We sell pneumatic components from a catalogue to builders of small assembly machines. They need a compact air-driven rotary table that swings a gripper or a workpiece between two end positions.

1. Volume: 1,500 a year.
2. Any swing from 0 to 190 degrees, each end set separately. At steady pressure the ends repeat within 0.2 degrees.
3. At least 1 N m at the table with 0.5 MPa, after friction.
4. Filtered air at 0.2 to 0.7 MPa; proof pressure 1.2 MPa. Ports are M5. Customers fit their own valve and speed controls.
5. Swing speed 90 to 450 degrees/s. The table must stop a compact 7.5 kg load (0.011 kg m²) at 90 degrees/s, and 0.0005 kg m² at 450.
6. Loads on the table, each alone: 78 N radial, 74 N axial either way, 2.4 N m tilting.
7. At most 125 mm long, 65 mm wide and 55 mm high, everything included, and 600 g.
8. Neighbouring stations often block both sides, so air and end adjustment must be reachable from one end. Some customers want side ports as well.
9. Existing tooling: eight M5 screws on a 32 mm circle, a 20 mm spigot or a 45 mm ring for centring, and a 3 mm pin at radius 16, midway between two screws.
10. Existing machine beds: two screws 60 mm apart, M6 from above or M8 from below; a 15 mm boss, 3 mm high; two 3 mm pins 40 mm apart. Brackets on top use four M5 on 60 x 27 mm.
11. Both ends sensed by the customer's 4 mm round reed switches.
12. A 4 mm tube must pass up through the centre.
13. A fitter must read the angle to 5 degrees by eye.
14. Indoor factories with oil mist.

We turn, mill and assemble in house. Regular suppliers do castings, forgings, sheet metal, mouldings, extrusions, sintering, gears, heat treatment, grinding and plating, and we buy standard parts from stock.

The designer's answer:

**What has to be stopped**

I start with the end of the swing. The 7.5 kg load at 90 degrees/s carries ½ × 0.011 × 1.57² = 0.014 J. The light one at 450 degrees/s carries ½ × 0.0005 × 7.85² = 0.015 J. I size the stops for 0.016 J, with full air thrust still pushing behind it. Torque is easier: 1 N m brings the heavy load to speed in about a degree.

**Two racks and one pinion**

A vane is the compact way to turn a shaft with air. But its rectangular seal rubs at corners and leaks, and adjustable stops would need a separate arm outside the chamber. A rack on a piston has round seals, and the piston itself can land on a stop.

One piston or two? A single one of equal area needs a 22.6 mm bore. That still fits under 55 mm, but its two stops must sit at opposite ends. Adjustment then leaves the single end the brief asks for, and with a stop bolt reaching 64.2 mm from the middle at both ends the length is 128.5 mm, over the limit. With two opposed racks each swing brings one rack to the front, so both stop bolts sit there. In mid-swing the two tooth forces also form a nearly pure couple.

I choose 16 mm bores, 201 mm² each, and a pinion of module 1 with 12 teeth, so a 6 mm pitch radius. At 0.5 MPa each piston gives 100.5 N, and 2 × 100.5 × 6 = 1.21 N m before friction. Ten teeth would give 1.0 N m with nothing left for friction. Sixteen would lengthen stroke, racks and bolts to about 127 mm overall. Twelve need 19.9 mm of travel for 190 degrees. The bores lie 25 mm apart in a body 73 x 50 x 34 mm, with a 9.5 mm cover at each end.

**Stopping without steel on steel**

A small hydraulic absorber with a 5 mm stroke would cushion the last 48 degrees, which is a lot to give up for 0.016 J. I put a polyurethane pad, 6.4 mm across and 0.8 mm thick, on the tip of each M8 x 1 bolt. At 0.7 MPa one pad holds both pistons, 281 N, or 8.7 MPa over its face. I estimate 850 N in the hardest stop, still to be tested.

The bolts stand 2.25 mm inboard of the bore axes. The other rack's thrust arrives through the teeth, 6.5 mm off the axis, and tips the rack by 141 × 6.5 = 917 N mm; the offset pad gives back 281 × 2.25 = 632. Each bolt screws in 9.95 mm and takes 95 degrees off its end, so the two together reach zero.

**Teeth and bearings**

Of the 850 N, about 710 N crosses the teeth. On 7.2 mm of meshing face with a form factor near 0.4 that is about 250 MPa at the root, so the pinion is 16MnCr5, case hardened, and the racks are stainless 420 with hardened teeth. A profile shift of 0.45 keeps twelve teeth from being undercut. The pinion is hobbed, and the hob needs room to run out below the collar that carries the upper bearing. That sets the length of the neck, and costs some tooth face.

The upper bearing, 20 x 32 x 7, locates the table both ways. The lower one, 8 x 16 x 5, lets the pinion's foot float. Their middles are 28 mm apart, so 2.4 N m of tilt is an 86 N couple, and 78 N at the table face puts 78 × 41 / 28 = 114 N on the upper one. At a stop, however, both tooth forces push the pinion the same way. The blow then puts about 600 N on the lower bearing, close to the static rating of that size. Blows call for more margin than that, and a larger bearing would not fit between the bores. This stays open: before release a plain bush of the same size must take the bearing's place, and it goes on the endurance test.

Table and retainer each stop 0.2 mm short of the part they screw to, so that their screws clamp the bearing rings. A dowel sets the table's angle on the pinion. The pinion's 5 mm bore passes the customer's tube.

**Air to four chambers**

Each port must feed the front of one bore and the rear of the other. From the front cover a 3 mm passage runs through the body to the rear cover, where a drilling takes the air down and another takes it across. The two crossings lie at different heights and depths. Pressed steel balls shut the open ends. M5 ports face forward, with plugged M5 ports in the sides. There are no internal hoses and no cables.

The customer's flow controls set the speed. In case they are left open, each chamber also breathes through a 0.4 mm hole: 0.126 mm² × 199 m/s × 0.8 = 20 cm³/s, or about 950 degrees/s. The light load then carries about 0.07 J, over the rating. The throttles limit the damage to a light load; they do not protect a heavy one. That hazard is not closed: the instructions must have the controls shut before air is first let in, and a heavy load's blow with them open has yet to be worked out.

Nitrile lip seals close the pistons. They stay clear of the gear pocket throughout the stroke, so that pocket holds no pressure and the shaft needs no seal.

**Making 1,500 a year**

The body is extruded 6063, because the section brings the round switch slots along both sides; 1,500 bodies use about 110 m. The bores are finished in one pass from one end, and hard anodising gives them a running surface. The covers are milled from 6061 flat bar, since nearly all their work is drilling. Table and retainer are turned 6061. The wear rings and pads are small and numerous enough to mould. Bearings, seals, O-rings, nuts, plugs, screws, balls and magnets are bought.

**Assembly and service**

The lower bearing goes in first, then the racks, one from each end, until flush. A pin in an end hole keeps the teeth facing inward. Each cover's 3 mm pilot pushes its rack to the right place, which times the two without a gauge. The pinion, with its dowel and upper bearing, drops in from above with the dowel toward a mark on the body. Retainer, table, bolts, washers, nuts and plugs follow. To change seals, the covers, table and retainer come off and the pinion lifts out; only then can the racks slide out.

**Against the brief**

- Volume: met by the processes above.
- Swing: met, 0 to 190 degrees. Repeatability is to be tested; I expect about 0.1 degree while pressure holds within 0.05 MPa. Between 0.2 and 0.5 MPa the soft pad shifts the end by an estimated 0.2 to 0.4 degrees, so the angle must be set at working pressure.
- Torque: 1.21 N m before friction; the 0.21 left for friction is to be tested.
- Working pressure: at 0.2 MPa the pistons give 2 × 40.2 × 6 = 0.48 N m before friction; smooth running there is to be tested.
- Proof pressure: met by calculation. The thinnest wall around the pressurised part of a bore, 1.1 mm beside the mounting holes, sees 1.2 × 16 / 2.2 = 8.7 MPa, where 6063-T6 yields at about 170. Leakage is to be tested.
- Speed range and stopping: to be tested, smooth running at 90 degrees/s included. Both loads lie within 0.016 J, but the lower bearing has too little margin for the blows until a plain bush replaces it.
- Table loads: met at the bearings. By the sums above the upper one takes at most 114 N and the lower one 86 N, against static ratings of about 2,300 and 600 N; 74 N along the axis is light for the upper one.
- Size: met, 110.2 x 55.4 x 47 mm over bolts and side plugs, with 125 x 65 x 55 allowed. Mass: 535 g estimated, to be weighed.
- Access, ports, tooling and bed: met. The table's M5 holes go right through, and the fixed ring lies 0.5 mm below, so tooling screws may enter 8 mm at most.
- Switches: they slide in from the end. Two opposed magnets on each rack should close a switch only once; to be tested.
- Tube: met, 5 mm bore.
- Scale: met, marks at most 5 degrees apart.
- Oil mist: met by choice, with nitrile seals and sealed bearings.

design.py (build123d, millimetres) builds the pieces and their assembly, and ends with product, the parts list, where each made piece names the folder of its shop programs. Its other words: bodies: what moves as one, the first standing still; joins: how the copies of a body hold; joints: a tree, each at 0 in the pose drawn; after: joints that move first; holds_by: the pair that keeps a setting, or hand, or load; flexible: thin and springy; stops: copies that meet at the end of a range; couples: gears, screws, belts and cables; cables: drawn only; order: each copy with the way it comes from, and how far; show: about six seconds of the product at work; stands: false if it is held, hung or bolted down; mounted: what a wall, door or bench holds; comes_out: pulls right out; yearly: how many are made in a year; spec: the ratings, loads, sizes and flows of such a product; drives: what moves each axis; tools: tool points with their payload.

FILE: design.py
"""Pneumatic rotary table: two rack pistons of 16 mm bore turn one pinion through 190 degrees at most."""
from math import acos, cos, degrees, pi, radians, sin, sqrt, tan

from build123d import *


# Threads: pitch and tap drill
PITCH = {2.5: 0.45, 3: 0.5, 4: 0.7, 5: 0.8, 8: 1.25}
TAP_DRILL = {2.5: 2.05, 3: 2.5, 4: 3.3, 5: 4.2, 8: 6.8}
POINT = 140  # angle of the drills' points
MOUTH = 0.2  # chamfer at tapped holes
LEAD = 0.3  # lead-in at bores, seats and pilots
NIP = 0.2  # table and retainer stop this short, so that their screws clamp the upper bearing at any tolerance

# Body
BODY_L, WIDTH, HEIGHT = 73, 50, 34
CORNER_R = 0.8
BORE_D = 16
BORE_Y, BORE_Z = 12.5, 15.5
CHANNEL_Z = 15.3  # middle of the three grooves in each side
SWITCH_D, SWITCH_IN, SWITCH_RISE, SWITCH_LIP_R = 4.2, 1.6, 6.5, 0.4  # C-slots for 4 mm round switches
CHANNEL_W, CHANNEL_FLOOR, CHANNEL_DEPTH, CHANNEL_R = 6.2, 4.8, 2, 0.4
AIR_Y, AIR_Z, AIR_D = 18.5, 28, 3  # long air passages
GLAND_D, GLAND_DEPTH, GLAND_LEAD = 18.3, 1.9, 0.5  # O-ring seat in each bore mouth
MOUNT_X, MOUNT_D, MOUNT_CBORE_D, MOUNT_CBORE_DEPTH = 30, 6.8, 11, 6.5  # for M6 cap screws from above
MOUNT_THREAD, MOUNT_THREAD_DEPTH = 8, 12  # from below
TOP_THREAD, TOP_Y, TOP_THREAD_DEPTH, TOP_DRILL_DEPTH = 5, 13.5, 8, 9.3
CENTRING_D = 15.05  # 15 H9 once hard anodising has closed it by 0.025; in the underside, for a boss 3 high
PIN_SLOT_L, PIN_DEPTH = 5, 3.5  # for ISO 2338 dowels of 3 mm
BASE_PIN_X, BASE_PIN_D, BASE_SLOT_W = 20, 3.03, 3.04  # pin hole and slot in the underside, both 3 H9 once hard anodised
BASE_PIN_DRILL_D, BASE_PIN_DRILL_DEPTH = 2.85, 4.1
POCKET_D = 16.8  # gear pocket, which opens a window in each bore
RAMP_X, RAMP_ANGLE, RAMP_OFFSET = 9.5, 8, 1  # ramps sink each window's edge 0.3, under a passing seal's lip, and end short of the seals' stroke
RAMP_R = BORE_D / 2 - RAMP_OFFSET + RAMP_X * tan(radians(RAMP_ANGLE))  # they lie off centre, so the side that bears the rack stays whole
TIMING_MARK_D = 1.6  # under the retainer; the pinion goes in with its dowel toward it
UPPER_SEAT_D, LOWER_SEAT_D = 32.01, 15.985  # H7 and N7
RELIEF_D, RELIEF_DEPTH = 29, 1.8  # under the upper bearing

# Bearings: bore, outside, width, outside of the inner ring, inside of the outer ring
UPPER_BEARING, UPPER_Z = (20, 32, 7, 23.8, 24.4), 30.5  # 6804, sealed; locates the table both ways
LOWER_BEARING, LOWER_Z = (8, 16, 5, 10.6, 11.1), 3.5  # 688, sealed; the pinion's foot floats in it, 0.5 clear of the user's boss
UPPER_TOP, LOWER_TOP = UPPER_Z + UPPER_BEARING[2], LOWER_Z + LOWER_BEARING[2]

# Covers; x runs outward from the face that lies on the body
COVER_T = 9.5
GROOVE_W, GROOVE_DEPTH, GROOVE_LIFT = 5, 4.1, 0.4  # a 4 mm switch slides through them into its slot
GROOVE_ZS = [CHANNEL_Z + way * SWITCH_RISE + GROOVE_LIFT for way in (-1, 1)]
PILOT_D, PILOT_L = 15.9, 3
COVER_THREAD, COVER_SCREW_L, COVER_HOLE_D = 4, 12, 4.5
COVER_SCREWS = [(side * y, z) for y, z in ((8.25, 30), (17, 4)) for side in (-1, 1)]
COVER_THREAD_DEPTH, COVER_DRILL_DEPTH = 8.2, 9.4
NOTCH_W, NOTCH_DEPTH = 8.5, 4.5
AIR_RING, AIR_SEAT_D, AIR_SEAT_DEPTH = (4, 1), 6.1, 0.75
BORE_RING = (16, 1.5)
DRILLING_X, DRILLING_D = 4.5, 2  # upright air drillings
THROTTLE_D, THROTTLE_DEPTH, FEED_END_X = 0.4, 2, 2  # a fixed throttle for each chamber, all four in the front cover
BALL_D, BALL_SEAT_D, BALL_SEAT_DEPTH, BALL_DRILL_D, BALL_DRILL_DEPTH = 3, 2.93, 2.1, 2.8, 2.6
PORT_THREAD, PORT_THREAD_DEPTH, PORT_DRILL_DEPTH = 5, 6, 7.2  # M5 pneumatic ports, for fittings with 4 of thread
PORT_Y, PORT_Z = 17.25, 28
SIDE_PORT_Z, SIDE_THREAD_DEPTH, SIDE_DRILL_DEPTH = 28.8, 5.2, 6.4  # their thread stops short of the end ports'
CROSSINGS = [(-1, 5.5, 17, 17.5), (1, 3.5, 14, 13.5)]  # side entered, x, z, z of the feed hole
FEED_Y = 7.5  # where a crossing meets the other bore

# Stop bolts, with their nuts and washers
STOP_D, STOP_PITCH, STOP_DRILL = 8, 1, 7
STOP_Y, STOP_Z = 10.25, 16
STOP_L, STOP_CHAMFER = 30.5, 0.7
STOP_KEY, STOP_KEY_PLAY, STOP_KEY_DEPTH, STOP_KEY_DRILL_DEPTH = 4, 0.04, 4, 5  # hexagon socket
BUMPER_D, BUMPER_T = 6.4, 0.8  # the pad on the bolt's tip; it passes through the cover's thread
BUMPER_SEAT_D, BUMPER_SEAT_DEPTH = 3, 2.5  # for its stem
BARB_D, BARB_L, BARB_TIP_D, BARB_LAND = 3.6, 0.9, 2.8, 0.3  # the stem's foot, and its groove in the seat
BULGE_D, BULGE_DEPTH = 8.4, 0.6  # room in the pilot for the pad to bulge
NUT_AF, NUT_H, NUT_FLANGE_D, NUT_FLANGE_T, NUT_TURN = 12, 6.4, 15, 1.7, 22
WASHER_D, WASHER_T, WASHER_WEB_D, WASHER_LIP = 15.5, 1.2, 10.6, 0.15
PLUG_HEAD_D, PLUG_HEAD_T, PLUG_L, PLUG_SLOT_W, PLUG_SLOT_DEPTH, PLUG_TURN = 7.8, 2.2, 4, 0.9, 1.1, 20
GASKET_T, GASKET_FREE_T, GASKET_D = 0.5, 0.6, 7.6

# Bearing retainer
RETAINER_D, RETAINER_T, RETAINER_Z = 46, 4.3, HEIGHT + NIP
RETAINER_THREAD, RETAINER_SCREW_L, RETAINER_SCREW_R, RETAINER_SCREW_COUNT, RETAINER_SCREW_ANGLE = 2.5, 8, 19.5, 4, 45
RETAINER_HOLE_D, RETAINER_CBORE_D, RETAINER_CBORE_DEPTH = 2.9, 5, 1.8
RETAINER_THREAD_DEPTH, RETAINER_DRILL_DEPTH = 6.2, 7.2
INDEX_COUNT, INDEX_D, INDEX_DEPTH = 4, 1.587, 0.25

# Table; its own z = 0 is the underside of the rim
TABLE_D, RECESS_D, TABLE_SLOT_W = 44.96, 20.035, 3.025  # they locate the load: 45 h9, 20 H9 and 3 H9 once anodising has added 0.01
TABLE_T, TABLE_Z, TABLE_CHAMFER = 8, 39, 1.2
RECESS_DEPTH, RECESS_CHAMFER = 4.5, 1
WELL_D, WELL_DEPTH, WELL_CONE = 19, 7.5, 1.3
HUB_D, SPIGOT_D, SPIGOT_L = 23.5, 19.98, 1.5
LOAD_THREAD, LOAD_R, LOAD_COUNT = 5, 16, 8
SLOT_ANGLE = 180 / LOAD_COUNT
THROUGH_D = 5  # hollow centre for the user's wires and tubes
HUB_THREAD, HUB_SCREW_L, HUB_HOLE_D, HUB_SCREW_R, HUB_SCREW_COUNT, HUB_SCREW_ANGLE = 3, 10, 3.4, 6.5, 6, 30
DOWEL_D, DOWEL_L, DOWEL_R, DOWEL_IN = 2.5, 6, 7.5, 3.5  # on +x, in line with a tooth
DOWEL_SLIP_D, DOWEL_PRESS_D, DOWEL_DRILL_D, DOWEL_DRILL_DEPTH = 2.53, 2.48, 2.35, 4.2  # the pin is also shut in under two screw heads
TICKS = [(0, 4), *((a, 2) for a in (2, 4, 6, 8, 37, 39, 41, 43)), *((a, 3) for a in range(10, 36, 5))]  # angle past a hole, length
TICK_D, TICK_DEPTH = 0.794, 0.1  # round-bottomed and wider than a scribed line

# Gearing
MODULE, TEETH, PRESSURE_ANGLE, SHIFT, BACKLASH = 1, 12, 20, 0.45, 0.03  # an even count meshes alike with both racks
PITCH_R = MODULE * TEETH / 2
TIP_R, ROOT_R = PITCH_R + MODULE * (1 + SHIFT), PITCH_R - MODULE * (1.25 - SHIFT)
TOOTH_PITCH = pi * MODULE

# Pinion; its own z is the product's
FOOT_D, HEAD_D = 7.99, 20.01  # g6 and k5 in the bearings
GEAR_Z = LOWER_TOP + 0.5  # clear of the lower bearing
GEAR_LEAD, NECK_D = 1.5, 8.9
COLLAR_D, COLLAR_T = 22, 1.2
HOB_D, HOB_OVERRUN = 25, 0.35  # a fine-pitch hob; a larger one would strike the collar
HOB_RUN_OUT = sqrt((HOB_D / 2) ** 2 - (HOB_D / 2 + ROOT_R - COLLAR_D / 2) ** 2)
GEAR_TOP = round(UPPER_Z - COLLAR_T - HOB_RUN_OUT - HOB_OVERRUN, 1)  # leaves 7.2 of face in mesh; shaped teeth could run higher
HEAD_TOP = UPPER_TOP - SPIGOT_L - NIP
ROOT_FILLET, UNDERCUT_DEPTH = 0.5, 0.25

# Rack pistons; both halves are alike, so each goes into either bore with either end first
RACK_D, RACK_L, RACK_FLAT_L, RACK_GAPS = 15.6, 46, 34, 9
RACK_LINE = BORE_Y - PITCH_R - SHIFT * MODULE  # from the piston's axis to the reference line of its teeth
KEY_HOLE_D, KEY_HOLE_Y, KEY_HOLE_DEPTH = 2.5, 3.5, 3  # in each end, opposite the teeth and clear of the bumper: a pin in it sets the rack's roll
WEAR_X, WEAR_GROOVE_W, WEAR_GROOVE_D = 17.6, 2, 14
WEAR_D, WEAR_W, WEAR_GAP = 15.85, 1.8, 1.5
SEAL_X, SEAL_GROOVE_W, SEAL_GROOVE_D = 20.75, 2.5, 12
SEAL_W, SEAL_PRELOAD = 2.2, 0.2
# One magnet north out, one south out: 3.9 to 4.6 mT along the switch slots and 1.6 at most in the side lobes, for switches that close at 2 to 2.8
MAGNET_D, MAGNET_T, MAGNET_X, MAGNET_SEAT_D, MAGNET_FLOOR = 3, 3, 2.5, 3.1, 4.3
BACK_FLAT_L, BACK_FLAT_Y = 15, 5  # keeps the steel from shorting the magnets

SWING = 190  # from bumper to bumper
POSE = -67.5  # the table's angle from mid-stroke
TABLE_ANGLE = 202.5
MM_PER_DEGREE = radians(PITCH_R)
STROKE = SWING * MM_PER_DEGREE
RACK_X = -POSE * MM_PER_DEGREE  # of the far rack; the near one stands opposite
STOP_TIP_X = -(RACK_L + STROKE) / 2 - BUMPER_T
TIMING_ANGLE = TABLE_ANGLE - POSE - (BODY_L / 2 - PILOT_L - RACK_L / 2) / MM_PER_DEGREE  # of the dowel, with rack A on the rear cover and B on the front one
FRONT_X = -BODY_L / 2 - COVER_T

# Ratings
RATED_MPA, MOST_MPA = 0.5, 0.7
PISTON_AREA = pi * BORE_D**2 / 4
RATED_N, PEAK_N = round(RATED_MPA * PISTON_AREA, 1), round(MOST_MPA * PISTON_AREA, 1)  # of one piston
RATED_NM, PEAK_NM = (round(2 * newtons * PITCH_R / 1000, 2) for newtons in (RATED_N, PEAK_N))  # at the table
SPEED = 450  # degrees a second, set on the flow controls; the slowest steady speed is 90
BLOW_N = 850  # on a bumper, when a load arrives with 0.016 J and both pistons push at the highest pressure

SIDES = (-1, 1)
UP = (Align.CENTER, Align.CENTER, Align.MIN)
DOWN = (Align.CENTER, Align.CENTER, Align.MAX)


def point_length(d, angle=POINT):
    return d / 2 / tan(radians(angle / 2))


def polar(r, angle):
    return r * cos(radians(angle)), r * sin(radians(angle))


def turned(outline, axis=Axis.Z):
    """A solid of revolution; the outline is (radius, z) about Z, or (x, radius) about X."""
    with BuildPart() as solid:
        with BuildSketch(Plane.XZ):
            Polygon(*outline, align=None)
        revolve(axis=axis)
    return solid.part


def stepped_hole(*steps, mouth=0.0, point=True):
    """What the tools take out of a hole that goes down from z = 0: steps of (diameter, depth), a chamfer, a drill's point."""
    outline, z = [(0, 0)], -mouth
    if mouth:
        outline.append((steps[0][0] / 2 + mouth, 0))
    for d, depth in steps:
        outline += [(d / 2, z), (d / 2, -depth)]
        z = -depth
    return turned(outline + [(0, z - point * point_length(steps[-1][0]))])


def tapped_hole(thread, depth, drill_depth, point=True):
    return stepped_hole((thread, depth), (TAP_DRILL[thread], drill_depth), mouth=MOUTH, point=point)


def facing(origin, outward):
    """The place of a hole or a part on a face, with z out of the metal."""
    return Location(Plane(origin=origin, z_dir=outward))


def body_outline():
    """The outside of the extruded section, y across and z up."""
    half = WIDTH / 2
    with BuildSketch() as section:
        with Locations((0, HEIGHT / 2)):
            RectangleRounded(WIDTH, HEIGHT, CORNER_R)
        with Locations(*[(side * (half - SWITCH_IN), CHANNEL_Z + way * SWITCH_RISE) for side in SIDES for way in SIDES]):
            Circle(SWITCH_D / 2, mode=Mode.SUBTRACT)
        fillet([v for v in section.vertices() if abs(abs(v.X) - half) < 1e-6 and abs(abs(v.Y - CHANNEL_Z) - SWITCH_RISE) < SWITCH_D / 2], SWITCH_LIP_R)
        for side in SIDES:
            corners = [(half, -CHANNEL_W / 2), (half, CHANNEL_W / 2), (half - CHANNEL_DEPTH, CHANNEL_FLOOR / 2), (half - CHANNEL_DEPTH, -CHANNEL_FLOOR / 2)]
            Polygon(*[(side * y, CHANNEL_Z + side * z) for y, z in corners], align=None, mode=Mode.SUBTRACT)
        fillet([v for v in section.vertices() if abs(v.Y - CHANNEL_Z) < CHANNEL_W / 2 + 1e-6], CHANNEL_R)
    return section.sketch


def make_body():
    ends = [(side * BODY_L / 2, (side, 0, 0)) for side in SIDES]
    top_hole = tapped_hole(TOP_THREAD, TOP_THREAD_DEPTH, TOP_DRILL_DEPTH, point=False)
    retainer_hole = tapped_hole(RETAINER_THREAD, RETAINER_THREAD_DEPTH, RETAINER_DRILL_DEPTH)
    cover_hole = tapped_hole(COVER_THREAD, COVER_THREAD_DEPTH, COVER_DRILL_DEPTH)
    mount_head = stepped_hole((MOUNT_CBORE_D, MOUNT_CBORE_DEPTH), (MOUNT_D, HEIGHT), mouth=LEAD, point=False)
    mount_foot = stepped_hole((MOUNT_THREAD, MOUNT_THREAD_DEPTH), mouth=MOUTH, point=False)
    gland = turned([(0, 0), (GLAND_D / 2 + GLAND_LEAD, 0), (GLAND_D / 2, -GLAND_LEAD), (GLAND_D / 2, -GLAND_DEPTH), (BORE_D / 2 + LEAD, -GLAND_DEPTH), (BORE_D / 2 - LEAD, -GLAND_DEPTH - 2 * LEAD), (0, -GLAND_DEPTH - 2 * LEAD)])
    upper_r, lower_r, relief_z = UPPER_SEAT_D / 2, LOWER_SEAT_D / 2, UPPER_Z - RELIEF_DEPTH
    seats = turned([
        (0, HEIGHT), (upper_r + LEAD, HEIGHT), (upper_r, HEIGHT - LEAD), (upper_r, UPPER_Z), (RELIEF_D / 2, UPPER_Z), (RELIEF_D / 2, relief_z),
        (POCKET_D / 2, relief_z), (POCKET_D / 2, LOWER_TOP), (lower_r + LEAD, LOWER_TOP), (lower_r, LOWER_TOP - LEAD), (lower_r, LOWER_Z),
        (CENTRING_D / 2, LOWER_Z), (CENTRING_D / 2, LEAD), (CENTRING_D / 2 + LEAD, 0), (0, 0)])
    ramp_end_r = RAMP_R - 2 * RAMP_X * tan(radians(RAMP_ANGLE))
    ramps = turned([(-2 * RAMP_X, 0), (2 * RAMP_X, 0), (2 * RAMP_X, ramp_end_r), (0, RAMP_R), (-2 * RAMP_X, ramp_end_r)], Axis.X)
    pin_hole = stepped_hole((BASE_PIN_D, PIN_DEPTH), (BASE_PIN_DRILL_D, BASE_PIN_DRILL_DEPTH), mouth=MOUTH)
    outline = body_outline()
    with BuildPart() as body:
        with BuildSketch(Plane.YZ):
            add(outline)
            with Locations(*[(side * BORE_Y, BORE_Z) for side in SIDES]):
                Circle(BORE_D / 2, mode=Mode.SUBTRACT)
            with Locations(*[(side * AIR_Y, AIR_Z) for side in SIDES]):
                Circle(AIR_D / 2, mode=Mode.SUBTRACT)
        extrude(amount=BODY_L / 2, both=True)
        add(seats, mode=Mode.SUBTRACT)  # bearing seats and gear pocket
        with Locations(*[(0, side * (BORE_Y - RAMP_OFFSET), BORE_Z) for side in SIDES]):
            add(ramps, mode=Mode.SUBTRACT)
        with Locations(*[facing((x, side * BORE_Y, BORE_Z), out) for x, out in ends for side in SIDES]):
            add(gland, mode=Mode.SUBTRACT)
        with Locations(*[facing((x, y, z), out) for x, out in ends for y, z in COVER_SCREWS]):
            add(cover_hole, mode=Mode.SUBTRACT)
        with Locations((0, 0, HEIGHT)):
            with GridLocations(2 * MOUNT_X, 0, 2, 1):
                add(mount_head, mode=Mode.SUBTRACT)
            with GridLocations(2 * MOUNT_X, 2 * TOP_Y, 2, 2):
                add(top_hole, mode=Mode.SUBTRACT)
            with PolarLocations(RETAINER_SCREW_R, RETAINER_SCREW_COUNT, RETAINER_SCREW_ANGLE):
                add(retainer_hole, mode=Mode.SUBTRACT)
            with PolarLocations(RETAINER_SCREW_R, 1, TIMING_ANGLE):
                Cone(0, TIMING_MARK_D / 2, TIMING_MARK_D / 2, align=DOWN, mode=Mode.SUBTRACT)
        with Locations(*[facing((side * MOUNT_X, 0, 0), (0, 0, -1)) for side in SIDES]):
            add(mount_foot, mode=Mode.SUBTRACT)
        with Locations(facing((-BASE_PIN_X, 0, 0), (0, 0, -1))):
            add(pin_hole, mode=Mode.SUBTRACT)
        with BuildSketch():
            with Locations((BASE_PIN_X, 0)):
                SlotOverall(PIN_SLOT_L, BASE_SLOT_W)
        extrude(amount=PIN_DEPTH, mode=Mode.SUBTRACT)
    return body.part


def cover_blank(air_d, air_depth):
    """What both covers share: outline, pilots, screw notches, and the seats of the passage rings with an air hole in each."""
    air_hole = stepped_hole((AIR_SEAT_D, AIR_SEAT_DEPTH), (air_d, air_depth))
    with BuildPart() as cover:
        with BuildSketch(Plane.YZ):
            with Locations((0, HEIGHT / 2)):
                RectangleRounded(WIDTH, HEIGHT, CORNER_R)
            with Locations(*[(side * WIDTH / 2, z) for side in SIDES for z in GROOVE_ZS]):
                SlotOverall(2 * GROOVE_DEPTH, GROOVE_W, mode=Mode.SUBTRACT)
        extrude(amount=COVER_T)
        with BuildSketch(Plane.YZ):
            with Locations(*[(side * BORE_Y, BORE_Z) for side in SIDES]):
                Circle(PILOT_D / 2)
        extrude(amount=-PILOT_L)
        chamfer(cover.edges().group_by(Axis.X)[0], LEAD)
        with BuildSketch(Plane.YZ.offset(COVER_T)):
            for y, z in COVER_SCREWS:
                SlotCenterPoint((y, HEIGHT if z > HEIGHT / 2 else 0), (y, z), NOTCH_W)
        extrude(amount=-NOTCH_DEPTH, mode=Mode.SUBTRACT)
        with Locations(*[facing((COVER_T, y, z), (1, 0, 0)) for y, z in COVER_SCREWS]):
            Hole(COVER_HOLE_D / 2, COVER_T)
        with Locations(*[facing((0, side * AIR_Y, AIR_Z), (-1, 0, 0)) for side in SIDES]):
            add(air_hole, mode=Mode.SUBTRACT)
    return cover.part


def upright_drilling(to_z):
    """An air drilling from the top, with a seat for the ball that shuts it."""
    return stepped_hole((BALL_SEAT_D, BALL_SEAT_DEPTH), (BALL_DRILL_D, BALL_DRILL_DEPTH), (DRILLING_D, HEIGHT - to_z), mouth=LEAD)


def make_front_cover():
    blank, drilling = cover_blank(THROTTLE_D, AIR_SEAT_DEPTH + THROTTLE_DEPTH), upright_drilling(BORE_Z - DRILLING_D / 2)
    port, side_port = tapped_hole(PORT_THREAD, PORT_THREAD_DEPTH, PORT_DRILL_DEPTH), tapped_hole(PORT_THREAD, SIDE_THREAD_DEPTH, SIDE_DRILL_DEPTH)
    feed, throttle = stepped_hole((DRILLING_D, PILOT_L + FEED_END_X)), stepped_hole((THROTTLE_D, PILOT_L + FEED_END_X + THROTTLE_DEPTH))
    stop_hole = stepped_hole((STOP_D, COVER_T + PILOT_L - BULGE_DEPTH), (BULGE_D, COVER_T + PILOT_L), mouth=MOUTH, point=False)
    with BuildPart() as cover:
        add(blank)
        with Locations(*[facing((COVER_T, side * STOP_Y, STOP_Z), (1, 0, 0)) for side in SIDES]):
            add(stop_hole, mode=Mode.SUBTRACT)
        with Locations(*[facing((COVER_T, side * PORT_Y, PORT_Z), (1, 0, 0)) for side in SIDES]):
            add(port, mode=Mode.SUBTRACT)
        with Locations(*[facing((DRILLING_X, side * WIDTH / 2, SIDE_PORT_Z), (0, side, 0)) for side in SIDES]):
            add(side_port, mode=Mode.SUBTRACT)
        with Locations(*[(DRILLING_X, side * AIR_Y, HEIGHT) for side in SIDES]):
            add(drilling, mode=Mode.SUBTRACT)
        with Locations(*[facing((-PILOT_L, side * AIR_Y, BORE_Z), (-1, 0, 0)) for side in SIDES]):
            add(feed, mode=Mode.SUBTRACT)  # into the front of the bore on the same side
            add(throttle, mode=Mode.SUBTRACT)
    return cover.part


def make_rear_cover():
    blank = cover_blank(DRILLING_D, DRILLING_X)
    crossing = stepped_hole((BALL_SEAT_D, BALL_SEAT_DEPTH), (BALL_DRILL_D, WIDTH / 2 + FEED_Y), mouth=LEAD)
    routes = [(side, x, z, feed_z, upright_drilling(z), stepped_hole((DRILLING_D, PILOT_L + x))) for side, x, z, feed_z in CROSSINGS]
    with BuildPart() as cover:
        add(blank)
        for side, x, z, feed_z, drilling, feed in routes:  # down, across and into the rear of the other bore
            with Locations((DRILLING_X, side * AIR_Y, HEIGHT)):
                add(drilling, mode=Mode.SUBTRACT)
            with Locations(facing((x, side * WIDTH / 2, z), (0, side, 0))):
                add(crossing, mode=Mode.SUBTRACT)
            with Locations(facing((-PILOT_L, -side * FEED_Y, feed_z), (-1, 0, 0))):
                add(feed, mode=Mode.SUBTRACT)
    return cover.part


def make_bearing_retainer():
    r, seat_r, seat_depth = RETAINER_D / 2, UPPER_SEAT_D / 2, UPPER_TOP - RETAINER_Z
    with BuildPart() as retainer:
        with BuildSketch(Plane.XZ):
            Polygon((seat_r + LEAD, 0), (r, 0), (r, RETAINER_T - LEAD), (r - LEAD, RETAINER_T), (RELIEF_D / 2, RETAINER_T),
                    (RELIEF_D / 2, seat_depth), (seat_r, seat_depth), (seat_r, LEAD), align=None)
        revolve(axis=Axis.Z)
        with Locations((0, 0, RETAINER_T)):
            with PolarLocations(RETAINER_SCREW_R, RETAINER_SCREW_COUNT, RETAINER_SCREW_ANGLE):
                CounterBoreHole(RETAINER_HOLE_D / 2, RETAINER_CBORE_D / 2, RETAINER_CBORE_DEPTH)
        with PolarLocations(r + INDEX_D / 2 - INDEX_DEPTH, INDEX_COUNT):  # the marks that the scale is read against
            Cylinder(INDEX_D / 2, RETAINER_T, align=UP, mode=Mode.SUBTRACT)
    return retainer.part


def make_table():
    r, hub_z, foot_z = TABLE_D / 2, UPPER_TOP - TABLE_Z, UPPER_TOP - SPIGOT_L - TABLE_Z
    step_z, well_z = TABLE_T - RECESS_DEPTH, TABLE_T - WELL_DEPTH
    load_hole = stepped_hole((LOAD_THREAD, TABLE_T), mouth=MOUTH, point=False)
    dowel_hole = stepped_hole((DOWEL_SLIP_D, well_z - foot_z), mouth=LEAD, point=False)
    with BuildPart() as table:
        with BuildSketch(Plane.XZ):
            Polygon((THROUGH_D / 2, foot_z), (SPIGOT_D / 2 - LEAD, foot_z), (SPIGOT_D / 2, foot_z + LEAD), (SPIGOT_D / 2, hub_z), (HUB_D / 2, hub_z), (HUB_D / 2, 0),
                    (r, 0), (r, TABLE_T - TABLE_CHAMFER), (r - TABLE_CHAMFER, TABLE_T), (RECESS_D / 2 + RECESS_CHAMFER, TABLE_T), (RECESS_D / 2, TABLE_T - RECESS_CHAMFER),
                    (RECESS_D / 2, step_z), (WELL_D / 2, step_z - WELL_CONE), (WELL_D / 2, well_z), (THROUGH_D / 2 + LEAD, well_z), (THROUGH_D / 2, well_z - LEAD), align=None)
        revolve(axis=Axis.Z)
        with Locations((0, 0, TABLE_T)):
            with PolarLocations(LOAD_R, LOAD_COUNT):
                add(load_hole, mode=Mode.SUBTRACT)
        with BuildSketch(Plane.XY.offset(TABLE_T)):
            with PolarLocations(LOAD_R, 1, SLOT_ANGLE):
                SlotOverall(PIN_SLOT_L, TABLE_SLOT_W)
        extrude(amount=-PIN_DEPTH, mode=Mode.SUBTRACT)
        with Locations((0, 0, well_z)):
            with PolarLocations(HUB_SCREW_R, HUB_SCREW_COUNT, HUB_SCREW_ANGLE):
                Hole(HUB_HOLE_D / 2, well_z - foot_z)
        with Locations(facing((DOWEL_R, 0, foot_z), (0, 0, -1))):
            add(dowel_hole, mode=Mode.SUBTRACT)
        for length in sorted({length for _, length in TICKS}):  # the scale
            with BuildSketch():
                for angle in (a for a, tick in TICKS if tick == length):
                    with PolarLocations(r + TICK_D / 2 - TICK_DEPTH, LOAD_COUNT, angle):
                        Circle(TICK_D / 2)
            extrude(amount=length, mode=Mode.SUBTRACT)
    return table.part


def tooth_gap():
    """The space between two involute teeth, about +x."""
    alpha = radians(PRESSURE_ANGLE)
    base_r = PITCH_R * cos(alpha)
    thickness = MODULE * (pi / 2 + 2 * SHIFT * tan(alpha)) - BACKLASH

    def half_gap(r):
        roll = acos(min(base_r / r, 1))
        return degrees(pi / TEETH - thickness / (2 * PITCH_R) - (tan(alpha) - alpha) + tan(roll) - roll)

    flank = [polar(r, half_gap(r)) for r in (base_r + (TIP_R + 0.1 - base_r) * (k / 6) ** 1.5 for k in range(7))]
    root, beyond = polar(ROOT_R, half_gap(base_r)), (TIP_R + MODULE, 0)
    with BuildSketch() as gap:
        with BuildLine():
            Line(root, flank[0])
            Spline(*flank)
            Line(flank[-1], beyond)
            mirror(about=Plane.XZ)
            ThreePointArc(root, (ROOT_R, 0), (root[0], -root[1]))
        make_face()
    return gap.sketch


def make_pinion():
    gap, foot_r, head_r, collar_z = tooth_gap(), FOOT_D / 2, HEAD_D / 2, UPPER_Z - COLLAR_T
    hub_hole = stepped_hole((HUB_THREAD, HEAD_TOP - collar_z), mouth=MOUTH, point=False)
    dowel_hole = stepped_hole((DOWEL_PRESS_D, DOWEL_IN), (DOWEL_DRILL_D, DOWEL_DRILL_DEPTH), mouth=MOUTH)
    with BuildPart() as pinion:
        with BuildSketch(Plane.XZ) as profile:
            Polygon((THROUGH_D / 2, LOWER_Z + LEAD), (THROUGH_D / 2 + LEAD, LOWER_Z), (foot_r - LEAD, LOWER_Z), (foot_r, LOWER_Z + LEAD), (foot_r, GEAR_Z),
                    (TIP_R - GEAR_LEAD, GEAR_Z), (TIP_R, GEAR_Z + GEAR_LEAD), (TIP_R, GEAR_TOP), (NECK_D / 2, GEAR_TOP), (NECK_D / 2, collar_z),
                    (COLLAR_D / 2, collar_z), (COLLAR_D / 2, UPPER_Z), (head_r, UPPER_Z), (head_r, HEAD_TOP - LEAD), (head_r - LEAD, HEAD_TOP),
                    (THROUGH_D / 2 + LEAD, HEAD_TOP), (THROUGH_D / 2, HEAD_TOP - LEAD), align=None)
            fillet([v for v in profile.vertices() if abs(v.X - NECK_D / 2) < 1e-6], ROOT_FILLET)
            with Locations((foot_r - UNDERCUT_DEPTH, GEAR_Z - ROOT_FILLET), (head_r - UNDERCUT_DEPTH, UPPER_Z + ROOT_FILLET)):
                with Locations((2 * ROOT_FILLET, 0)):  # undercuts, where the grinding wheel runs out
                    SlotOverall(4 * ROOT_FILLET, 2 * ROOT_FILLET, mode=Mode.SUBTRACT)
        revolve(axis=Axis.Z)
        with BuildSketch(Plane.XY.offset(GEAR_Z)):
            with PolarLocations(0, TEETH, 180 / TEETH):
                add(gap)
        extrude(amount=GEAR_TOP - GEAR_Z, mode=Mode.SUBTRACT)
        with Locations((0, 0, HEAD_TOP)):
            with PolarLocations(HUB_SCREW_R, HUB_SCREW_COUNT, HUB_SCREW_ANGLE):
                add(hub_hole, mode=Mode.SUBTRACT)
            with Locations((DOWEL_R, 0)):
                add(dowel_hole, mode=Mode.SUBTRACT)
    return pinion.part


def make_rack_piston():
    r, slope = RACK_D / 2, tan(radians(PRESSURE_ANGLE))
    root, half_gap = RACK_LINE - 1.25 * MODULE, (TOOTH_PITCH / 2 + BACKLASH) / 2
    flank = [(half_gap + (y - RACK_LINE) * slope, y) for y in (root, RACK_LINE + 1.25 * MODULE)]
    key_hole = stepped_hole((KEY_HOLE_D, KEY_HOLE_DEPTH), mouth=LEAD)
    with BuildPart() as rack:
        Cylinder(r, RACK_L, rotation=(0, 90, 0))
        chamfer(rack.edges().filter_by(GeomType.CIRCLE), LEAD)
        with BuildSketch():  # grooves for the wear rings and the seals
            for x, width, d in ((WEAR_X, WEAR_GROOVE_W, WEAR_GROOVE_D), (SEAL_X, SEAL_GROOVE_W, SEAL_GROOVE_D)):
                with Locations((-x, d / 2), (x, d / 2)):
                    Rectangle(width, r, align=(Align.CENTER, Align.MIN))
        revolve(axis=Axis.X, mode=Mode.SUBTRACT)
        with BuildSketch():  # both flats and the teeth
            with Locations((0, -BACK_FLAT_Y)):
                Rectangle(BACK_FLAT_L, r, align=(Align.CENTER, Align.MAX))
            with Locations((0, RACK_LINE + MODULE)):
                Rectangle(RACK_FLAT_L, r, align=(Align.CENTER, Align.MIN))
            with GridLocations(TOOTH_PITCH, 0, RACK_GAPS, 1):
                Polygon(*flank, *[(-x, y) for x, y in reversed(flank)], align=None)
        extrude(amount=r, both=True, mode=Mode.SUBTRACT)
        with Locations(*[facing((side * MAGNET_X, -MAGNET_FLOOR, 0), (0, -1, 0)) for side in SIDES]):
            Cylinder(MAGNET_SEAT_D / 2, r, align=UP, mode=Mode.SUBTRACT)
        with Locations(*[facing((side * RACK_L / 2, -KEY_HOLE_Y, 0), (side, 0, 0)) for side in SIDES]):
            add(key_hole, mode=Mode.SUBTRACT)
    return rack.part


def make_wear_ring():
    with BuildPart() as ring:
        with BuildSketch():
            Circle(WEAR_D / 2)
            Circle(WEAR_GROOVE_D / 2, mode=Mode.SUBTRACT)
            Rectangle(WEAR_D, WEAR_GAP, align=(Align.MIN, Align.CENTER), mode=Mode.SUBTRACT)
        extrude(amount=WEAR_W / 2, both=True)
    return ring.part


def make_stop_bolt():
    """The tip is at z = 0, the socket at the top."""
    key_hole = stepped_hole((STOP_KEY, STOP_KEY_DRILL_DEPTH), mouth=LEAD)
    seat = stepped_hole((BUMPER_SEAT_D, BUMPER_SEAT_DEPTH), mouth=LEAD, point=False)
    with BuildPart() as bolt:
        Cylinder(STOP_D / 2, STOP_L, align=UP)
        chamfer(bolt.edges().filter_by(GeomType.CIRCLE), STOP_CHAMFER)
        with Locations(facing((0, 0, 0), (0, 0, -1))):
            add(seat, mode=Mode.SUBTRACT)
        with Locations((0, 0, BUMPER_SEAT_DEPTH)):
            Cylinder(BARB_D / 2, BARB_L, align=DOWN, mode=Mode.SUBTRACT)
        with Locations((0, 0, STOP_L)):
            add(key_hole, mode=Mode.SUBTRACT)
        with BuildSketch(Plane.XY.offset(STOP_L)):
            RegularPolygon((STOP_KEY + STOP_KEY_PLAY) / 2, 6, major_radius=False)
        extrude(amount=-STOP_KEY_DEPTH, mode=Mode.SUBTRACT)
    return bolt.part


def make_bumper():
    """A pad of polyurethane, 95 Shore A, on a barbed stem. It covers the bolt's tip, at z = 0, so the rack never meets steel.

    Both pistons at 0.7 MPa (281 N) press it in by 0.05 mm if dry and 0.10 if greased; 0.05 MPa more or less moves the table under 0.1 degree.
    A load's 0.016 J and the pistons' work over the same travel, 0.08 J at most together, press it in by 0.13 to 0.23 mm.
    """
    stem_r, foot_z = BUMPER_SEAT_D / 2, -BUMPER_SEAT_DEPTH
    with BuildPart() as bumper:
        with BuildSketch(Plane.XZ):
            Polygon((0, foot_z), (BARB_TIP_D / 2, foot_z), (BARB_D / 2, foot_z + BARB_L - BARB_LAND), (BARB_D / 2, foot_z + BARB_L), (stem_r, foot_z + BARB_L),
                    (stem_r, -LEAD), (stem_r + LEAD, 0), (BUMPER_D / 2, 0), (BUMPER_D / 2, BUMPER_T), (0, BUMPER_T), align=None)
        revolve(axis=Axis.Z)
    return bumper.part


# Bought parts


def make_cap_screw(d, length, head_d, key):
    with BuildPart() as screw:
        Cylinder(d / 2, length, align=DOWN)
        chamfer(screw.edges().group_by(Axis.Z)[0], 0.12 * d)
        Cylinder(head_d / 2, d, align=UP)
        fillet(screw.edges().group_by(Axis.Z)[-1], 0.1 * d)
        with BuildSketch(Plane.XY.offset(d)):
            RegularPolygon(key / 2, 6, major_radius=False)
        extrude(amount=-0.55 * d, mode=Mode.SUBTRACT)
    return screw.part


def make_cover_screw():
    head_d, knurl_count, knurl_w, knurl_l = 7, 30, 0.2, 3.2
    plain = make_cap_screw(COVER_THREAD, COVER_SCREW_L, head_d, key=3)
    with BuildPart() as screw:
        add(plain)
        with BuildSketch():  # straight knurl on the head
            with PolarLocations(head_d / 2, knurl_count, 180 / knurl_count):
                Rectangle(knurl_w, knurl_w, rotation=45)
        extrude(amount=knurl_l, mode=Mode.SUBTRACT)
    return screw.part


def make_table_screw():
    return make_cap_screw(HUB_THREAD, HUB_SCREW_L, head_d=5.5, key=2.5)


def make_retainer_screw():
    head_r, head_h, key = 2.35, 1.4, 1.5
    with BuildPart() as screw:
        with BuildSketch(Plane.XZ):
            with BuildLine():
                Polyline((1, head_h), (0, head_h), (0, 0), (head_r, 0), (head_r, 0.2))
                RadiusArc((head_r, 0.2), (1, head_h), -head_r)
            make_face()
        revolve(axis=Axis.Z)
        Cylinder(RETAINER_THREAD / 2, RETAINER_SCREW_L, align=DOWN)
        chamfer(screw.edges().group_by(Axis.Z)[0], 0.3)
        with BuildSketch(Plane.XY.offset(head_h)):
            RegularPolygon(key / 2, 6, major_radius=False)
        extrude(amount=-0.9, mode=Mode.SUBTRACT)
    return screw.part


def make_ring(inside, outside, width):
    with BuildPart() as ring:
        with BuildSketch():
            Circle(outside / 2)
            Circle(inside / 2, mode=Mode.SUBTRACT)
        extrude(amount=width)
    return ring.part


def make_inner_ring(bearing):
    bore, _, width, outside, _ = bearing
    return make_ring(bore, outside, width)


def make_outer_ring(bearing):
    _, outside, width, _, inside = bearing
    return make_ring(inside, outside, width)


def make_o_ring(bore, cord):
    with BuildPart() as ring:
        Torus((bore + cord) / 2, cord / 2)
    return ring.part


def make_piston_seal():
    """A U-cup with its heel on z = 0; both lips are drawn free, into the bore and the groove's floor."""
    inner, outer = SEAL_GROOVE_D / 2, BORE_D / 2
    mid, lip_z = (inner + outer) / 2, SEAL_W - 0.4
    with BuildPart() as seal:
        with BuildSketch(Plane.XZ):
            Polygon((inner + 0.1, 0), (outer - 0.15, 0), (outer + SEAL_PRELOAD, lip_z), (outer - 0.1, SEAL_W), (mid + 0.5, SEAL_W), (mid + 0.15, SEAL_W / 2),
                    (mid - 0.15, SEAL_W / 2), (mid - 0.5, SEAL_W), (inner + 0.1, SEAL_W), (inner - SEAL_PRELOAD, lip_z), align=None)
        revolve(axis=Axis.Z)
    return seal.part


def make_lock_nut():
    with BuildPart() as nut:
        with BuildSketch():
            RegularPolygon(NUT_AF / 2, 6, major_radius=False)
        extrude(amount=NUT_H)
        Cone(NUT_AF / 2 - 0.2 + sqrt(3) * NUT_H, NUT_AF / 2 - 0.2, NUT_H, align=UP, mode=Mode.INTERSECT)
        Cylinder(NUT_FLANGE_D / 2, NUT_FLANGE_T, align=UP)
        with Locations((0, 0, NUT_FLANGE_T)):
            Cone(NUT_FLANGE_D / 2, NUT_AF / 2 - 0.2, 0.5, align=UP)
        with Locations((0, 0, NUT_H)):
            CounterSinkHole(STOP_D / 2, STOP_D / 2 + LEAD, counter_sink_angle=90)
    return nut.part


def make_washer_ring():
    return make_ring(WASHER_WEB_D, WASHER_D, WASHER_T)


def make_washer_lip():
    """Rubber bonded into the washer; drawn free, it presses on thread, nut and cover."""
    r, web = STOP_D / 2, WASHER_WEB_D / 2
    crown = (r + web) / 2
    with BuildPart() as lip:
        with BuildSketch(Plane.XZ):
            Polygon((r - WASHER_LIP, 0.3), (r + 0.3, -WASHER_LIP), (crown, -WASHER_LIP), (web, 0), (web, WASHER_T), (crown, WASHER_T + WASHER_LIP),
                    (r + 0.3, WASHER_T + WASHER_LIP), (r - WASHER_LIP, WASHER_T - 0.3), align=None)
        revolve(axis=Axis.Z)
    return lip.part


def make_port_plug():
    with BuildPart() as plug:
        Cylinder(PORT_THREAD / 2, PLUG_L, align=DOWN)
        chamfer(plug.edges().group_by(Axis.Z)[0], 0.5)
        Cylinder(PLUG_HEAD_D / 2, PLUG_HEAD_T, align=UP)
        fillet(plug.edges().group_by(Axis.Z)[-1], 0.5)
        with Locations((0, 0, PLUG_HEAD_T)):
            Box(PLUG_HEAD_D, PLUG_SLOT_W, PLUG_SLOT_DEPTH, align=DOWN, mode=Mode.SUBTRACT)
    return plug.part


def make_plug_gasket():
    """Drawn free: the plug squeezes it to GASKET_T."""
    return make_ring(PORT_THREAD, GASKET_D, GASKET_FREE_T)


def make_ball():
    with BuildPart() as ball:
        Sphere(BALL_D / 2)
    return ball.part


def make_magnet():
    with BuildPart() as magnet:
        Cylinder(MAGNET_D / 2, MAGNET_T, align=UP)
        chamfer(magnet.edges().filter_by(GeomType.CIRCLE), 0.15)
    return magnet.part


def make_dowel():
    with BuildPart() as dowel:
        Cylinder(DOWEL_D / 2, DOWEL_L, align=UP)
        chamfer(dowel.edges().filter_by(GeomType.CIRCLE), 0.1 * DOWEL_D)
    return dowel.part

if __name__ == "__main__":
    covers = [Pos(-BODY_L / 2, 0, 0) * Rot(0, 0, 180), Pos(BODY_L / 2, 0, 0)]  # front, rear
    racks = [Pos(RACK_X, BORE_Y, BORE_Z) * Rot(180, 0, 0), Pos(-RACK_X, -BORE_Y, BORE_Z)]  # A on the far side, B on the near one
    stops = [Pos(0, side * STOP_Y, STOP_Z) for side in (1, -1)]
    side_ports = [Pos(-BODY_L / 2 - DRILLING_X, side * WIDTH / 2, SIDE_PORT_Z) * Rot(-90 * side, 0, 0) for side in (1, -1)]
    outward, inward, pinion_at = Rot(0, -90, 0), Rot(0, 90, 0), Rot(0, 0, TABLE_ANGLE)
    ball_places = [(DRILLING_X, side * AIR_Y, HEIGHT - BALL_D / 2) for side in SIDES]
    crossing_places = [(x, side * (WIDTH - BALL_D) / 2, z) for side, x, z, _ in CROSSINGS]

    rack, wear_ring, piston_seal, magnet = make_rack_piston(), make_wear_ring(), make_piston_seal(), make_magnet()
    stop_bolt, bumper, lock_nut, washer_ring, washer_lip = make_stop_bolt(), make_bumper(), make_lock_nut(), make_washer_ring(), make_washer_lip()
    cover_screw, table_screw, retainer_screw = make_cover_screw(), make_table_screw(), make_retainer_screw()
    bore_ring, air_ring, ball, plug, gasket = make_o_ring(*BORE_RING), make_o_ring(*AIR_RING), make_ball(), make_port_plug(), make_plug_gasket()

    assembly = Compound(children=[
        Location() * make_body(),  # Body-1
        covers[0] * make_front_cover(),  # Front cover-1
        covers[1] * make_rear_cover(),  # Rear cover-1
        Pos(0, 0, RETAINER_Z) * make_bearing_retainer(),  # Bearing retainer-1
        Pos(0, 0, TABLE_Z) * Rot(0, 0, TABLE_ANGLE) * make_table(),  # Table-1
        pinion_at * make_pinion(),  # Pinion-1
        *[at * rack for at in racks],  # Rack piston
        *[at * Pos(side * WEAR_X, 0, 0) * inward * wear_ring for at in racks for side in SIDES],  # Wear ring
        *[at * Pos(side * (SEAL_X - SEAL_GROOVE_W / 2), 0, 0) * Rot(0, 90 * side, 0) * piston_seal for at in racks for side in SIDES],  # Piston seal
        *[at * Pos(side * MAGNET_X, -MAGNET_FLOOR, 0) * Rot(90, 0, 0) * magnet for at in racks for side in SIDES],  # Magnet
        Pos(0, 0, UPPER_Z) * make_inner_ring(UPPER_BEARING),  # Upper bearing inner ring-1
        Pos(0, 0, UPPER_Z) * make_outer_ring(UPPER_BEARING),  # Upper bearing outer ring-1
        Pos(0, 0, LOWER_Z) * make_inner_ring(LOWER_BEARING),  # Lower bearing inner ring-1
        Pos(0, 0, LOWER_Z) * make_outer_ring(LOWER_BEARING),  # Lower bearing outer ring-1
        pinion_at * Pos(DOWEL_R, 0, HEAD_TOP - DOWEL_IN) * make_dowel(),  # Dowel-1
        *[pinion_at * Pos(0, 0, TABLE_Z + TABLE_T - WELL_DEPTH) * at * table_screw for at in PolarLocations(HUB_SCREW_R, HUB_SCREW_COUNT, HUB_SCREW_ANGLE)],  # Table screw
        *[Pos(0, 0, RETAINER_Z + RETAINER_T - RETAINER_CBORE_DEPTH) * at * retainer_screw for at in PolarLocations(RETAINER_SCREW_R, RETAINER_SCREW_COUNT, RETAINER_SCREW_ANGLE)],  # Retainer screw
        *[at * Pos(COVER_T - NOTCH_DEPTH, y, z) * inward * cover_screw for at in covers for y, z in COVER_SCREWS],  # Cover screw
        *[at * Pos(-GLAND_DEPTH / 2, side * BORE_Y, BORE_Z) * inward * bore_ring for at in covers for side in SIDES],  # Bore O-ring
        *[at * Pos(AIR_SEAT_DEPTH / 2, side * AIR_Y, AIR_Z) * inward * air_ring for at in covers for side in SIDES],  # Passage O-ring
        *[at * Pos(*place) * ball for at, places in zip(covers, (ball_places, ball_places + crossing_places)) for place in places],  # Ball
        *[at * Pos(STOP_TIP_X, 0, 0) * outward * stop_bolt for at in stops],  # Stop bolt
        *[at * Pos(STOP_TIP_X, 0, 0) * inward * bumper for at in stops],  # Bumper
        *[at * Pos(FRONT_X, 0, 0) * outward * washer_ring for at in stops],  # Seal washer
        *[at * Pos(FRONT_X, 0, 0) * outward * washer_lip for at in stops],  # Seal washer lip
        *[at * Pos(FRONT_X - WASHER_T, 0, 0) * outward * Rot(0, 0, NUT_TURN) * lock_nut for at in stops],  # Lock nut
        *[at * Pos(0, 0, (GASKET_T - GASKET_FREE_T) / 2) * gasket for at in side_ports],  # Plug gasket
        *[at * Pos(0, 0, GASKET_T) * Rot(0, 0, -PLUG_TURN) * plug for at in side_ports],  # Port plug
    ])


def copies(name, first, last):
    return [f"{name}-{k}" for k in range(first, last + 1)]


def rack_steps(k):
    """Dresses rack piston k."""
    return [
        {"put": [f"Rack piston-{k}"]},
        {"put": copies("Magnet", 2 * k - 1, 2 * k), "from": [0, 3 - 2 * k, 0], "travel": 10},
        {"put": [f"Wear ring-{2 * k - 1}"], "from": [-1, 0, 0], "travel": 12},
        {"put": [f"Wear ring-{2 * k}"], "from": [1, 0, 0], "travel": 12},
        {"put": [f"Piston seal-{2 * k - 1}"], "from": [-1, 0, 0], "travel": 10},
        {"put": [f"Piston seal-{2 * k}"], "from": [1, 0, 0], "travel": 10},
    ]


ABOVE, FRONT, REAR = [0, 0, 1], [-1, 0, 0], [1, 0, 0]
STOPS = [("A", 1, 1), ("B", 2, -1)]  # rack, copy, side
SETTING = round(360 * STROKE / 2 / STOP_PITCH)  # degrees that a stop bolt can be screwed in
NUT_OFF = round(360 * (FRONT_X - STOP_TIP_X + STOP_L) / STOP_PITCH)  # degrees until a lock nut is off
LOW, HIGH = -SWING / 2 - POSE, SWING / 2 - POSE
SILVER, BRONZE, NICKEL = "aluminium", "#6b5230 anodised aluminium", "nickel"
SEAL_WASHER = "bonded thread seal washer M8, 8 x 15.5 x 1.2, steel and nitrile NBR"

product = {
    "name": "Pneumatic rotary table, twin rack, 16 mm bore",
    "yearly": 1500,
    "pieces": {
        "Body": {"folder": "body", "material": "aluminium 6063-T6", "finish": SILVER},
        "Front cover": {"folder": "front_cover", "material": "aluminium 6061-T6", "finish": BRONZE,
                        "threads": [{"male": False, "d": STOP_D, "pitch": STOP_PITCH, "from": [COVER_T, side * STOP_Y, STOP_Z], "to": [BULGE_DEPTH - PILOT_L, side * STOP_Y, STOP_Z]} for side in SIDES]},
        "Rear cover": {"folder": "rear_cover", "material": "aluminium 6061-T6", "finish": BRONZE},
        "Bearing retainer": {"folder": "bearing_retainer", "material": "aluminium 6061-T6", "finish": SILVER},
        "Table": {"folder": "table", "material": "aluminium 6061-T6", "finish": SILVER},
        "Pinion": {"folder": "pinion", "material": "case-hardening steel 16MnCr5", "finish": "steel"},
        "Rack piston": {"folder": "rack_piston", "material": "stainless steel 420", "finish": "stainless steel"},
        "Wear ring": {"folder": "wear_ring", "material": "acetal (POM)", "finish": "white plastic", "flexible": True},
        "Stop bolt": {"folder": "stop_bolt", "material": "alloy steel 42CrMo4", "finish": NICKEL,
                      "threads": [{"male": True, "d": STOP_D, "pitch": STOP_PITCH, "from": [0, 0, 0], "to": [0, 0, STOP_L]}]},
        "Bumper": {"folder": "bumper", "material": "TPU", "finish": "black rubber"},
        "Piston seal": {"bought": "pneumatic piston lip seal 16 x 12 x 2.2, NBR U-cup, 12 bar", "material": "rubber NBR", "finish": "black rubber", "grams": 0.2},
        "Magnet": {"bought": "MAGNET 3x3"},
        "Upper bearing inner ring": {"bought": "BEARING 6804"},
        "Upper bearing outer ring": {"bought": "BEARING 6804"},
        "Lower bearing inner ring": {"bought": "BEARING 688"},
        "Lower bearing outer ring": {"bought": "BEARING 688"},
        "Dowel": {"bought": "ISO2338 2.5x6"},
        "Table screw": {"bought": "ISO4762 M3x10", "finish": NICKEL},
        "Retainer screw": {"bought": "ISO7380 M2.5x8"},
        "Cover screw": {"bought": "ISO4762 M4x12", "finish": NICKEL},
        "Bore O-ring": {"bought": "ORING 16x1.5", "material": "rubber NBR"},
        "Passage O-ring": {"bought": "ORING 4x1", "material": "rubber NBR"},
        "Ball": {"bought": "BALL 3", "material": "stainless steel 420"},
        "Seal washer": {"bought": SEAL_WASHER, "material": "zinc steel", "finish": "brass", "grams": 0.9},  # yellow-passivated zinc
        "Seal washer lip": {"bought": SEAL_WASHER, "material": "rubber NBR", "finish": "black rubber", "grams": 0.1},
        "Lock nut": {"bought": "hexagon flange nut M8x1, 12 across flats, nickel plated", "material": "steel, class 8", "finish": NICKEL, "grams": 4.3,
                     "threads": [{"male": False, "d": STOP_D, "pitch": STOP_PITCH, "from": [0, 0, 0], "to": [0, 0, NUT_H]}]},
        "Plug gasket": {"bought": "port gasket M5, 5 x 7.6 x 0.6, NBR", "material": "rubber NBR", "finish": "black rubber", "grams": 0.05},
        "Port plug": {"bought": "slotted port plug M5, nickel-plated brass", "material": "brass", "finish": NICKEL, "grams": 1.4,
                      "threads": [{"male": True, "d": PORT_THREAD, "pitch": PITCH[PORT_THREAD], "from": [0, 0, 0], "to": [0, 0, -PLUG_L]}]},
    },
    "bodies": {
        "frame": ["Body-1"],
        "table": ["Table-1", "Pinion-1", "Dowel-1", "Upper bearing inner ring-1", "Lower bearing inner ring-1", *copies("Table screw", 1, 6)],
        "rack A": ["Rack piston-1", *copies("Magnet", 1, 2), *copies("Wear ring", 1, 2), *copies("Piston seal", 1, 2)],
        "rack B": ["Rack piston-2", *copies("Magnet", 3, 4), *copies("Wear ring", 3, 4), *copies("Piston seal", 3, 4)],
        **{f"stop {name}": [f"Stop bolt-{k}", f"Bumper-{k}"] for name, k, _ in STOPS},
        **{f"lock nut {name}": [f"Lock nut-{k}"] for name, k, _ in STOPS},
    },
    # All eighteen cap and button screws go in with removable thread locker, which is not listed as a join
    "joins": [
        ["Lower bearing outer ring-1", "Body-1", "press"],
        ["Upper bearing inner ring-1", "Pinion-1", "press"],
        ["Dowel-1", "Pinion-1", "press"],
        *[[name, f"Rack piston-{k}", "glue"] for k in (1, 2) for name in copies("Magnet", 2 * k - 1, 2 * k)],
        *[[f"Bumper-{k}", f"Stop bolt-{k}", "snap"] for k in (1, 2)],
        *[[name, "Front cover-1", "press"] for name in copies("Ball", 1, 2)],
        *[[name, "Rear cover-1", "press"] for name in copies("Ball", 3, 6)],
    ],
    "joints": [
        {"name": "table", "type": "hinge", "on": "frame", "moves": "table", "at": [0, 0, UPPER_Z], "axis": [0, 0, 1], "range": [LOW, HIGH]},
        {"name": "rack A", "type": "slide", "on": "frame", "moves": "rack A", "at": [RACK_X, BORE_Y, BORE_Z], "axis": [1, 0, 0], "range": [-HIGH * MM_PER_DEGREE, -LOW * MM_PER_DEGREE]},
        {"name": "rack B", "type": "slide", "on": "frame", "moves": "rack B", "at": [-RACK_X, -BORE_Y, BORE_Z], "axis": [1, 0, 0], "range": [LOW * MM_PER_DEGREE, HIGH * MM_PER_DEGREE]},
        # Set by hand: with its nut run back, each stop bolt takes up to half of the swing away.
        # It also screws right out, and the racks then meet the covers 5 degrees further on; that is no setting and is left off the range
        *[joint for name, k, side in STOPS for joint in (
            {"name": f"stop {name}", "type": "screw", "on": "frame", "moves": f"stop {name}", "at": [FRONT_X, side * STOP_Y, STOP_Z], "axis": REAR, "pitch": STOP_PITCH,
             "range": [0, SETTING], "after": {f"lock nut {name}": SETTING, "table": -POSE}, "holds_by": [f"Lock nut-{k}", f"Seal washer-{k}"]},
            {"name": f"lock nut {name}", "type": "screw", "on": f"stop {name}", "moves": f"lock nut {name}", "at": [FRONT_X, side * STOP_Y, STOP_Z], "axis": FRONT, "pitch": STOP_PITCH,
             "range": [0, NUT_OFF], "comes_out": True})],
    ],
    "couples": [
        {"follows": "rack A", "drive": "table", "ratio": -MM_PER_DEGREE, "between": ["Rack piston-1", "Pinion-1"]},
        {"follows": "rack B", "drive": "table", "ratio": MM_PER_DEGREE, "between": ["Rack piston-2", "Pinion-1"]},
    ],
    "stops": [
        {"joint": "table", "at": HIGH, "between": ["Rack piston-1", "Bumper-1"]},
        {"joint": "table", "at": LOW, "between": ["Rack piston-2", "Bumper-2"]},
    ],
    # Both pistons drive the one axis, with 1.21 N m at 0.5 MPa and 1.69 N m at 0.7 MPa before friction; one is named for both
    "drives": [{"joint": "table", "by": ["Body-1", "Rack piston-1"], "rated": RATED_NM, "peak": PEAK_NM, "speed": SPEED, "brake": False}],
    # Load and speed are limits each on its own, tied together by the 0.016 J that a load may bring to a bumper:
    # a compact 7.5 kg (0.011 kg m2) is swung at 90 degrees a second, 0.002 kg m2 at 225, and 0.0005 kg m2 at the full 450.
    "tools": [{"on": "Table-1", "at": [0, 0, TABLE_Z + TABLE_T], "payload_kg": 7.5}],
    # Supply: filtered air, 0.2 to 0.7 MPa, from the machine's 5/2 valve with soft start; there is no electric part, so no cable and no board.
    # The user's meter-out flow controls, one in each M5 port, are required and set the speed.
    # Port A (+y) feeds the front of bore A and the rear of bore B and turns the table clockwise; port B (-y) feeds the other two chambers.
    # The racks' magnets work the user's reed switches in the side slots; the user's leads pass through the hollow pinion.
    "cables": [],
    "order": [
        {"put": ["Body-1"]},
        {"put": ["Lower bearing outer ring-1", "Lower bearing inner ring-1"], "from": ABOVE, "travel": 40},
        {"group": "rack A", "steps": rack_steps(1)},
        {"put": ["@rack A"], "from": REAR, "travel": 70},  # greased, teeth inward by its key hole, and left flush with the body's end
        {"group": "rack B", "steps": rack_steps(2)},
        {"put": ["@rack B"], "from": FRONT, "travel": 70},  # likewise; each cover's pilot pushes its rack the last 3 mm, which times the two
        {"group": "rear cover", "steps": [
            {"put": ["Rear cover-1"]},
            {"put": copies("Ball", 3, 4), "from": ABOVE, "travel": 8},
            {"put": ["Ball-5"], "from": [0, -1, 0], "travel": 8},
            {"put": ["Ball-6"], "from": [0, 1, 0], "travel": 8},
            {"put": copies("Bore O-ring", 3, 4) + copies("Passage O-ring", 3, 4), "from": FRONT, "travel": 10}]},
        {"put": ["@rear cover"], "from": REAR, "travel": 20},
        {"put": copies("Cover screw", 5, 8), "from": REAR, "travel": 25},
        {"group": "front cover", "steps": [
            {"put": ["Front cover-1"]},
            {"put": copies("Ball", 1, 2), "from": ABOVE, "travel": 8},
            {"put": copies("Bore O-ring", 1, 2) + copies("Passage O-ring", 1, 2), "from": REAR, "travel": 10}]},
        {"put": ["@front cover"], "from": FRONT, "travel": 20},
        {"put": copies("Cover screw", 1, 4), "from": FRONT, "travel": 25},
        {"group": "pinion", "steps": [
            {"put": ["Pinion-1"]},
            {"put": ["Dowel-1"], "from": ABOVE, "travel": 10},
            {"put": ["Upper bearing inner ring-1", "Upper bearing outer ring-1"], "from": ABOVE, "travel": 15}]},
        # Dowel toward the timing mark, down a 5 mm guide pin that stands in the centring bore; both bearing fits that close here are sliding ones
        {"put": ["@pinion"], "from": ABOVE, "travel": 40},
        {"put": ["Bearing retainer-1"], "from": ABOVE, "travel": 15},
        {"put": copies("Retainer screw", 1, 4), "from": ABOVE, "travel": 15},  # crosswise, 0.2 N m
        {"put": ["Table-1"], "from": ABOVE, "travel": 15},
        {"put": copies("Table screw", 1, 6), "from": ABOVE, "travel": 25},  # crosswise, 0.6 N m
        *[step for _, k, side in STOPS for step in (
            {"group": f"stop {k}", "steps": [{"put": [f"Stop bolt-{k}"]}, {"put": [f"Bumper-{k}"], "from": REAR, "travel": 8}]},
            {"put": [f"@stop {k}"], "from": FRONT, "travel": 25},
            {"put": [f"Seal washer-{k}", f"Seal washer lip-{k}"], "from": FRONT, "travel": 25},
            {"put": [f"Lock nut-{k}"], "from": FRONT, "travel": 25},
            {"put": [f"Plug gasket-{k}"], "from": [0, side, 0], "travel": 8},
            {"put": [f"Port plug-{k}"], "from": [0, side, 0], "travel": 10})],
    ],
    "show": [
        {"move": {"table": LOW}, "seconds": 0.6},
        {"move": {"table": HIGH}, "seconds": 1.6},
        {"move": {"table": LOW}, "seconds": 1.6},
        {"move": {"table": HIGH}, "seconds": 1.1},
        {"move": {"table": 0}, "seconds": 1.1},
    ],
    "stands": False,
    "mounted": ["Body-1"],
    "spec": {
        "grams": 535,
        "size": [110.2, 55.4, 47],
        "mates": [["Table-1", "PCD 32"], ["Front cover-1", "M5"], ["Body-1", "M8"]],
        "work": [{"drive": "rack B", "by": "fluid", "out": "table", "travel": 180, "newtons": 1100, "rated": 2 * RATED_N}],  # both pistons push at once
        "loads": [{"on": "Table-1", "newtons": 78, "way": [0, 1, 0]}, {"on": "Table-1", "newtons": 74, "way": [0, 0, 1]}, {"joint": "table", "newton_metres": BLOW_N * PITCH_R / 1000},
                  {"on": "Table-1", "newtons": 2400 / LOAD_R, "way": [0, 0, -1], "at": [*polar(LOAD_R, TABLE_ANGLE), TABLE_Z + TABLE_T]},  # 2.4 N m of tilt
                  *[{"on": name, "newtons": BLOW_N, "way": FRONT} for name in copies("Stop bolt", 1, 2)],
                  *[{"in": name, "bar": 12} for name in ("Body-1", "Front cover-1", "Rear cover-1")]],
        "flows": [{"of": "air", "bar": 10 * MOST_MPA, "in": [FRONT_X + 1, side * PORT_Y, PORT_Z], "out": [end * (BODY_L / 2 - PILOT_L - 1.5), -end * side * BORE_Y, BORE_Z], "bore": THROTTLE_D}
                  for side in SIDES for end in SIDES],
    },
}
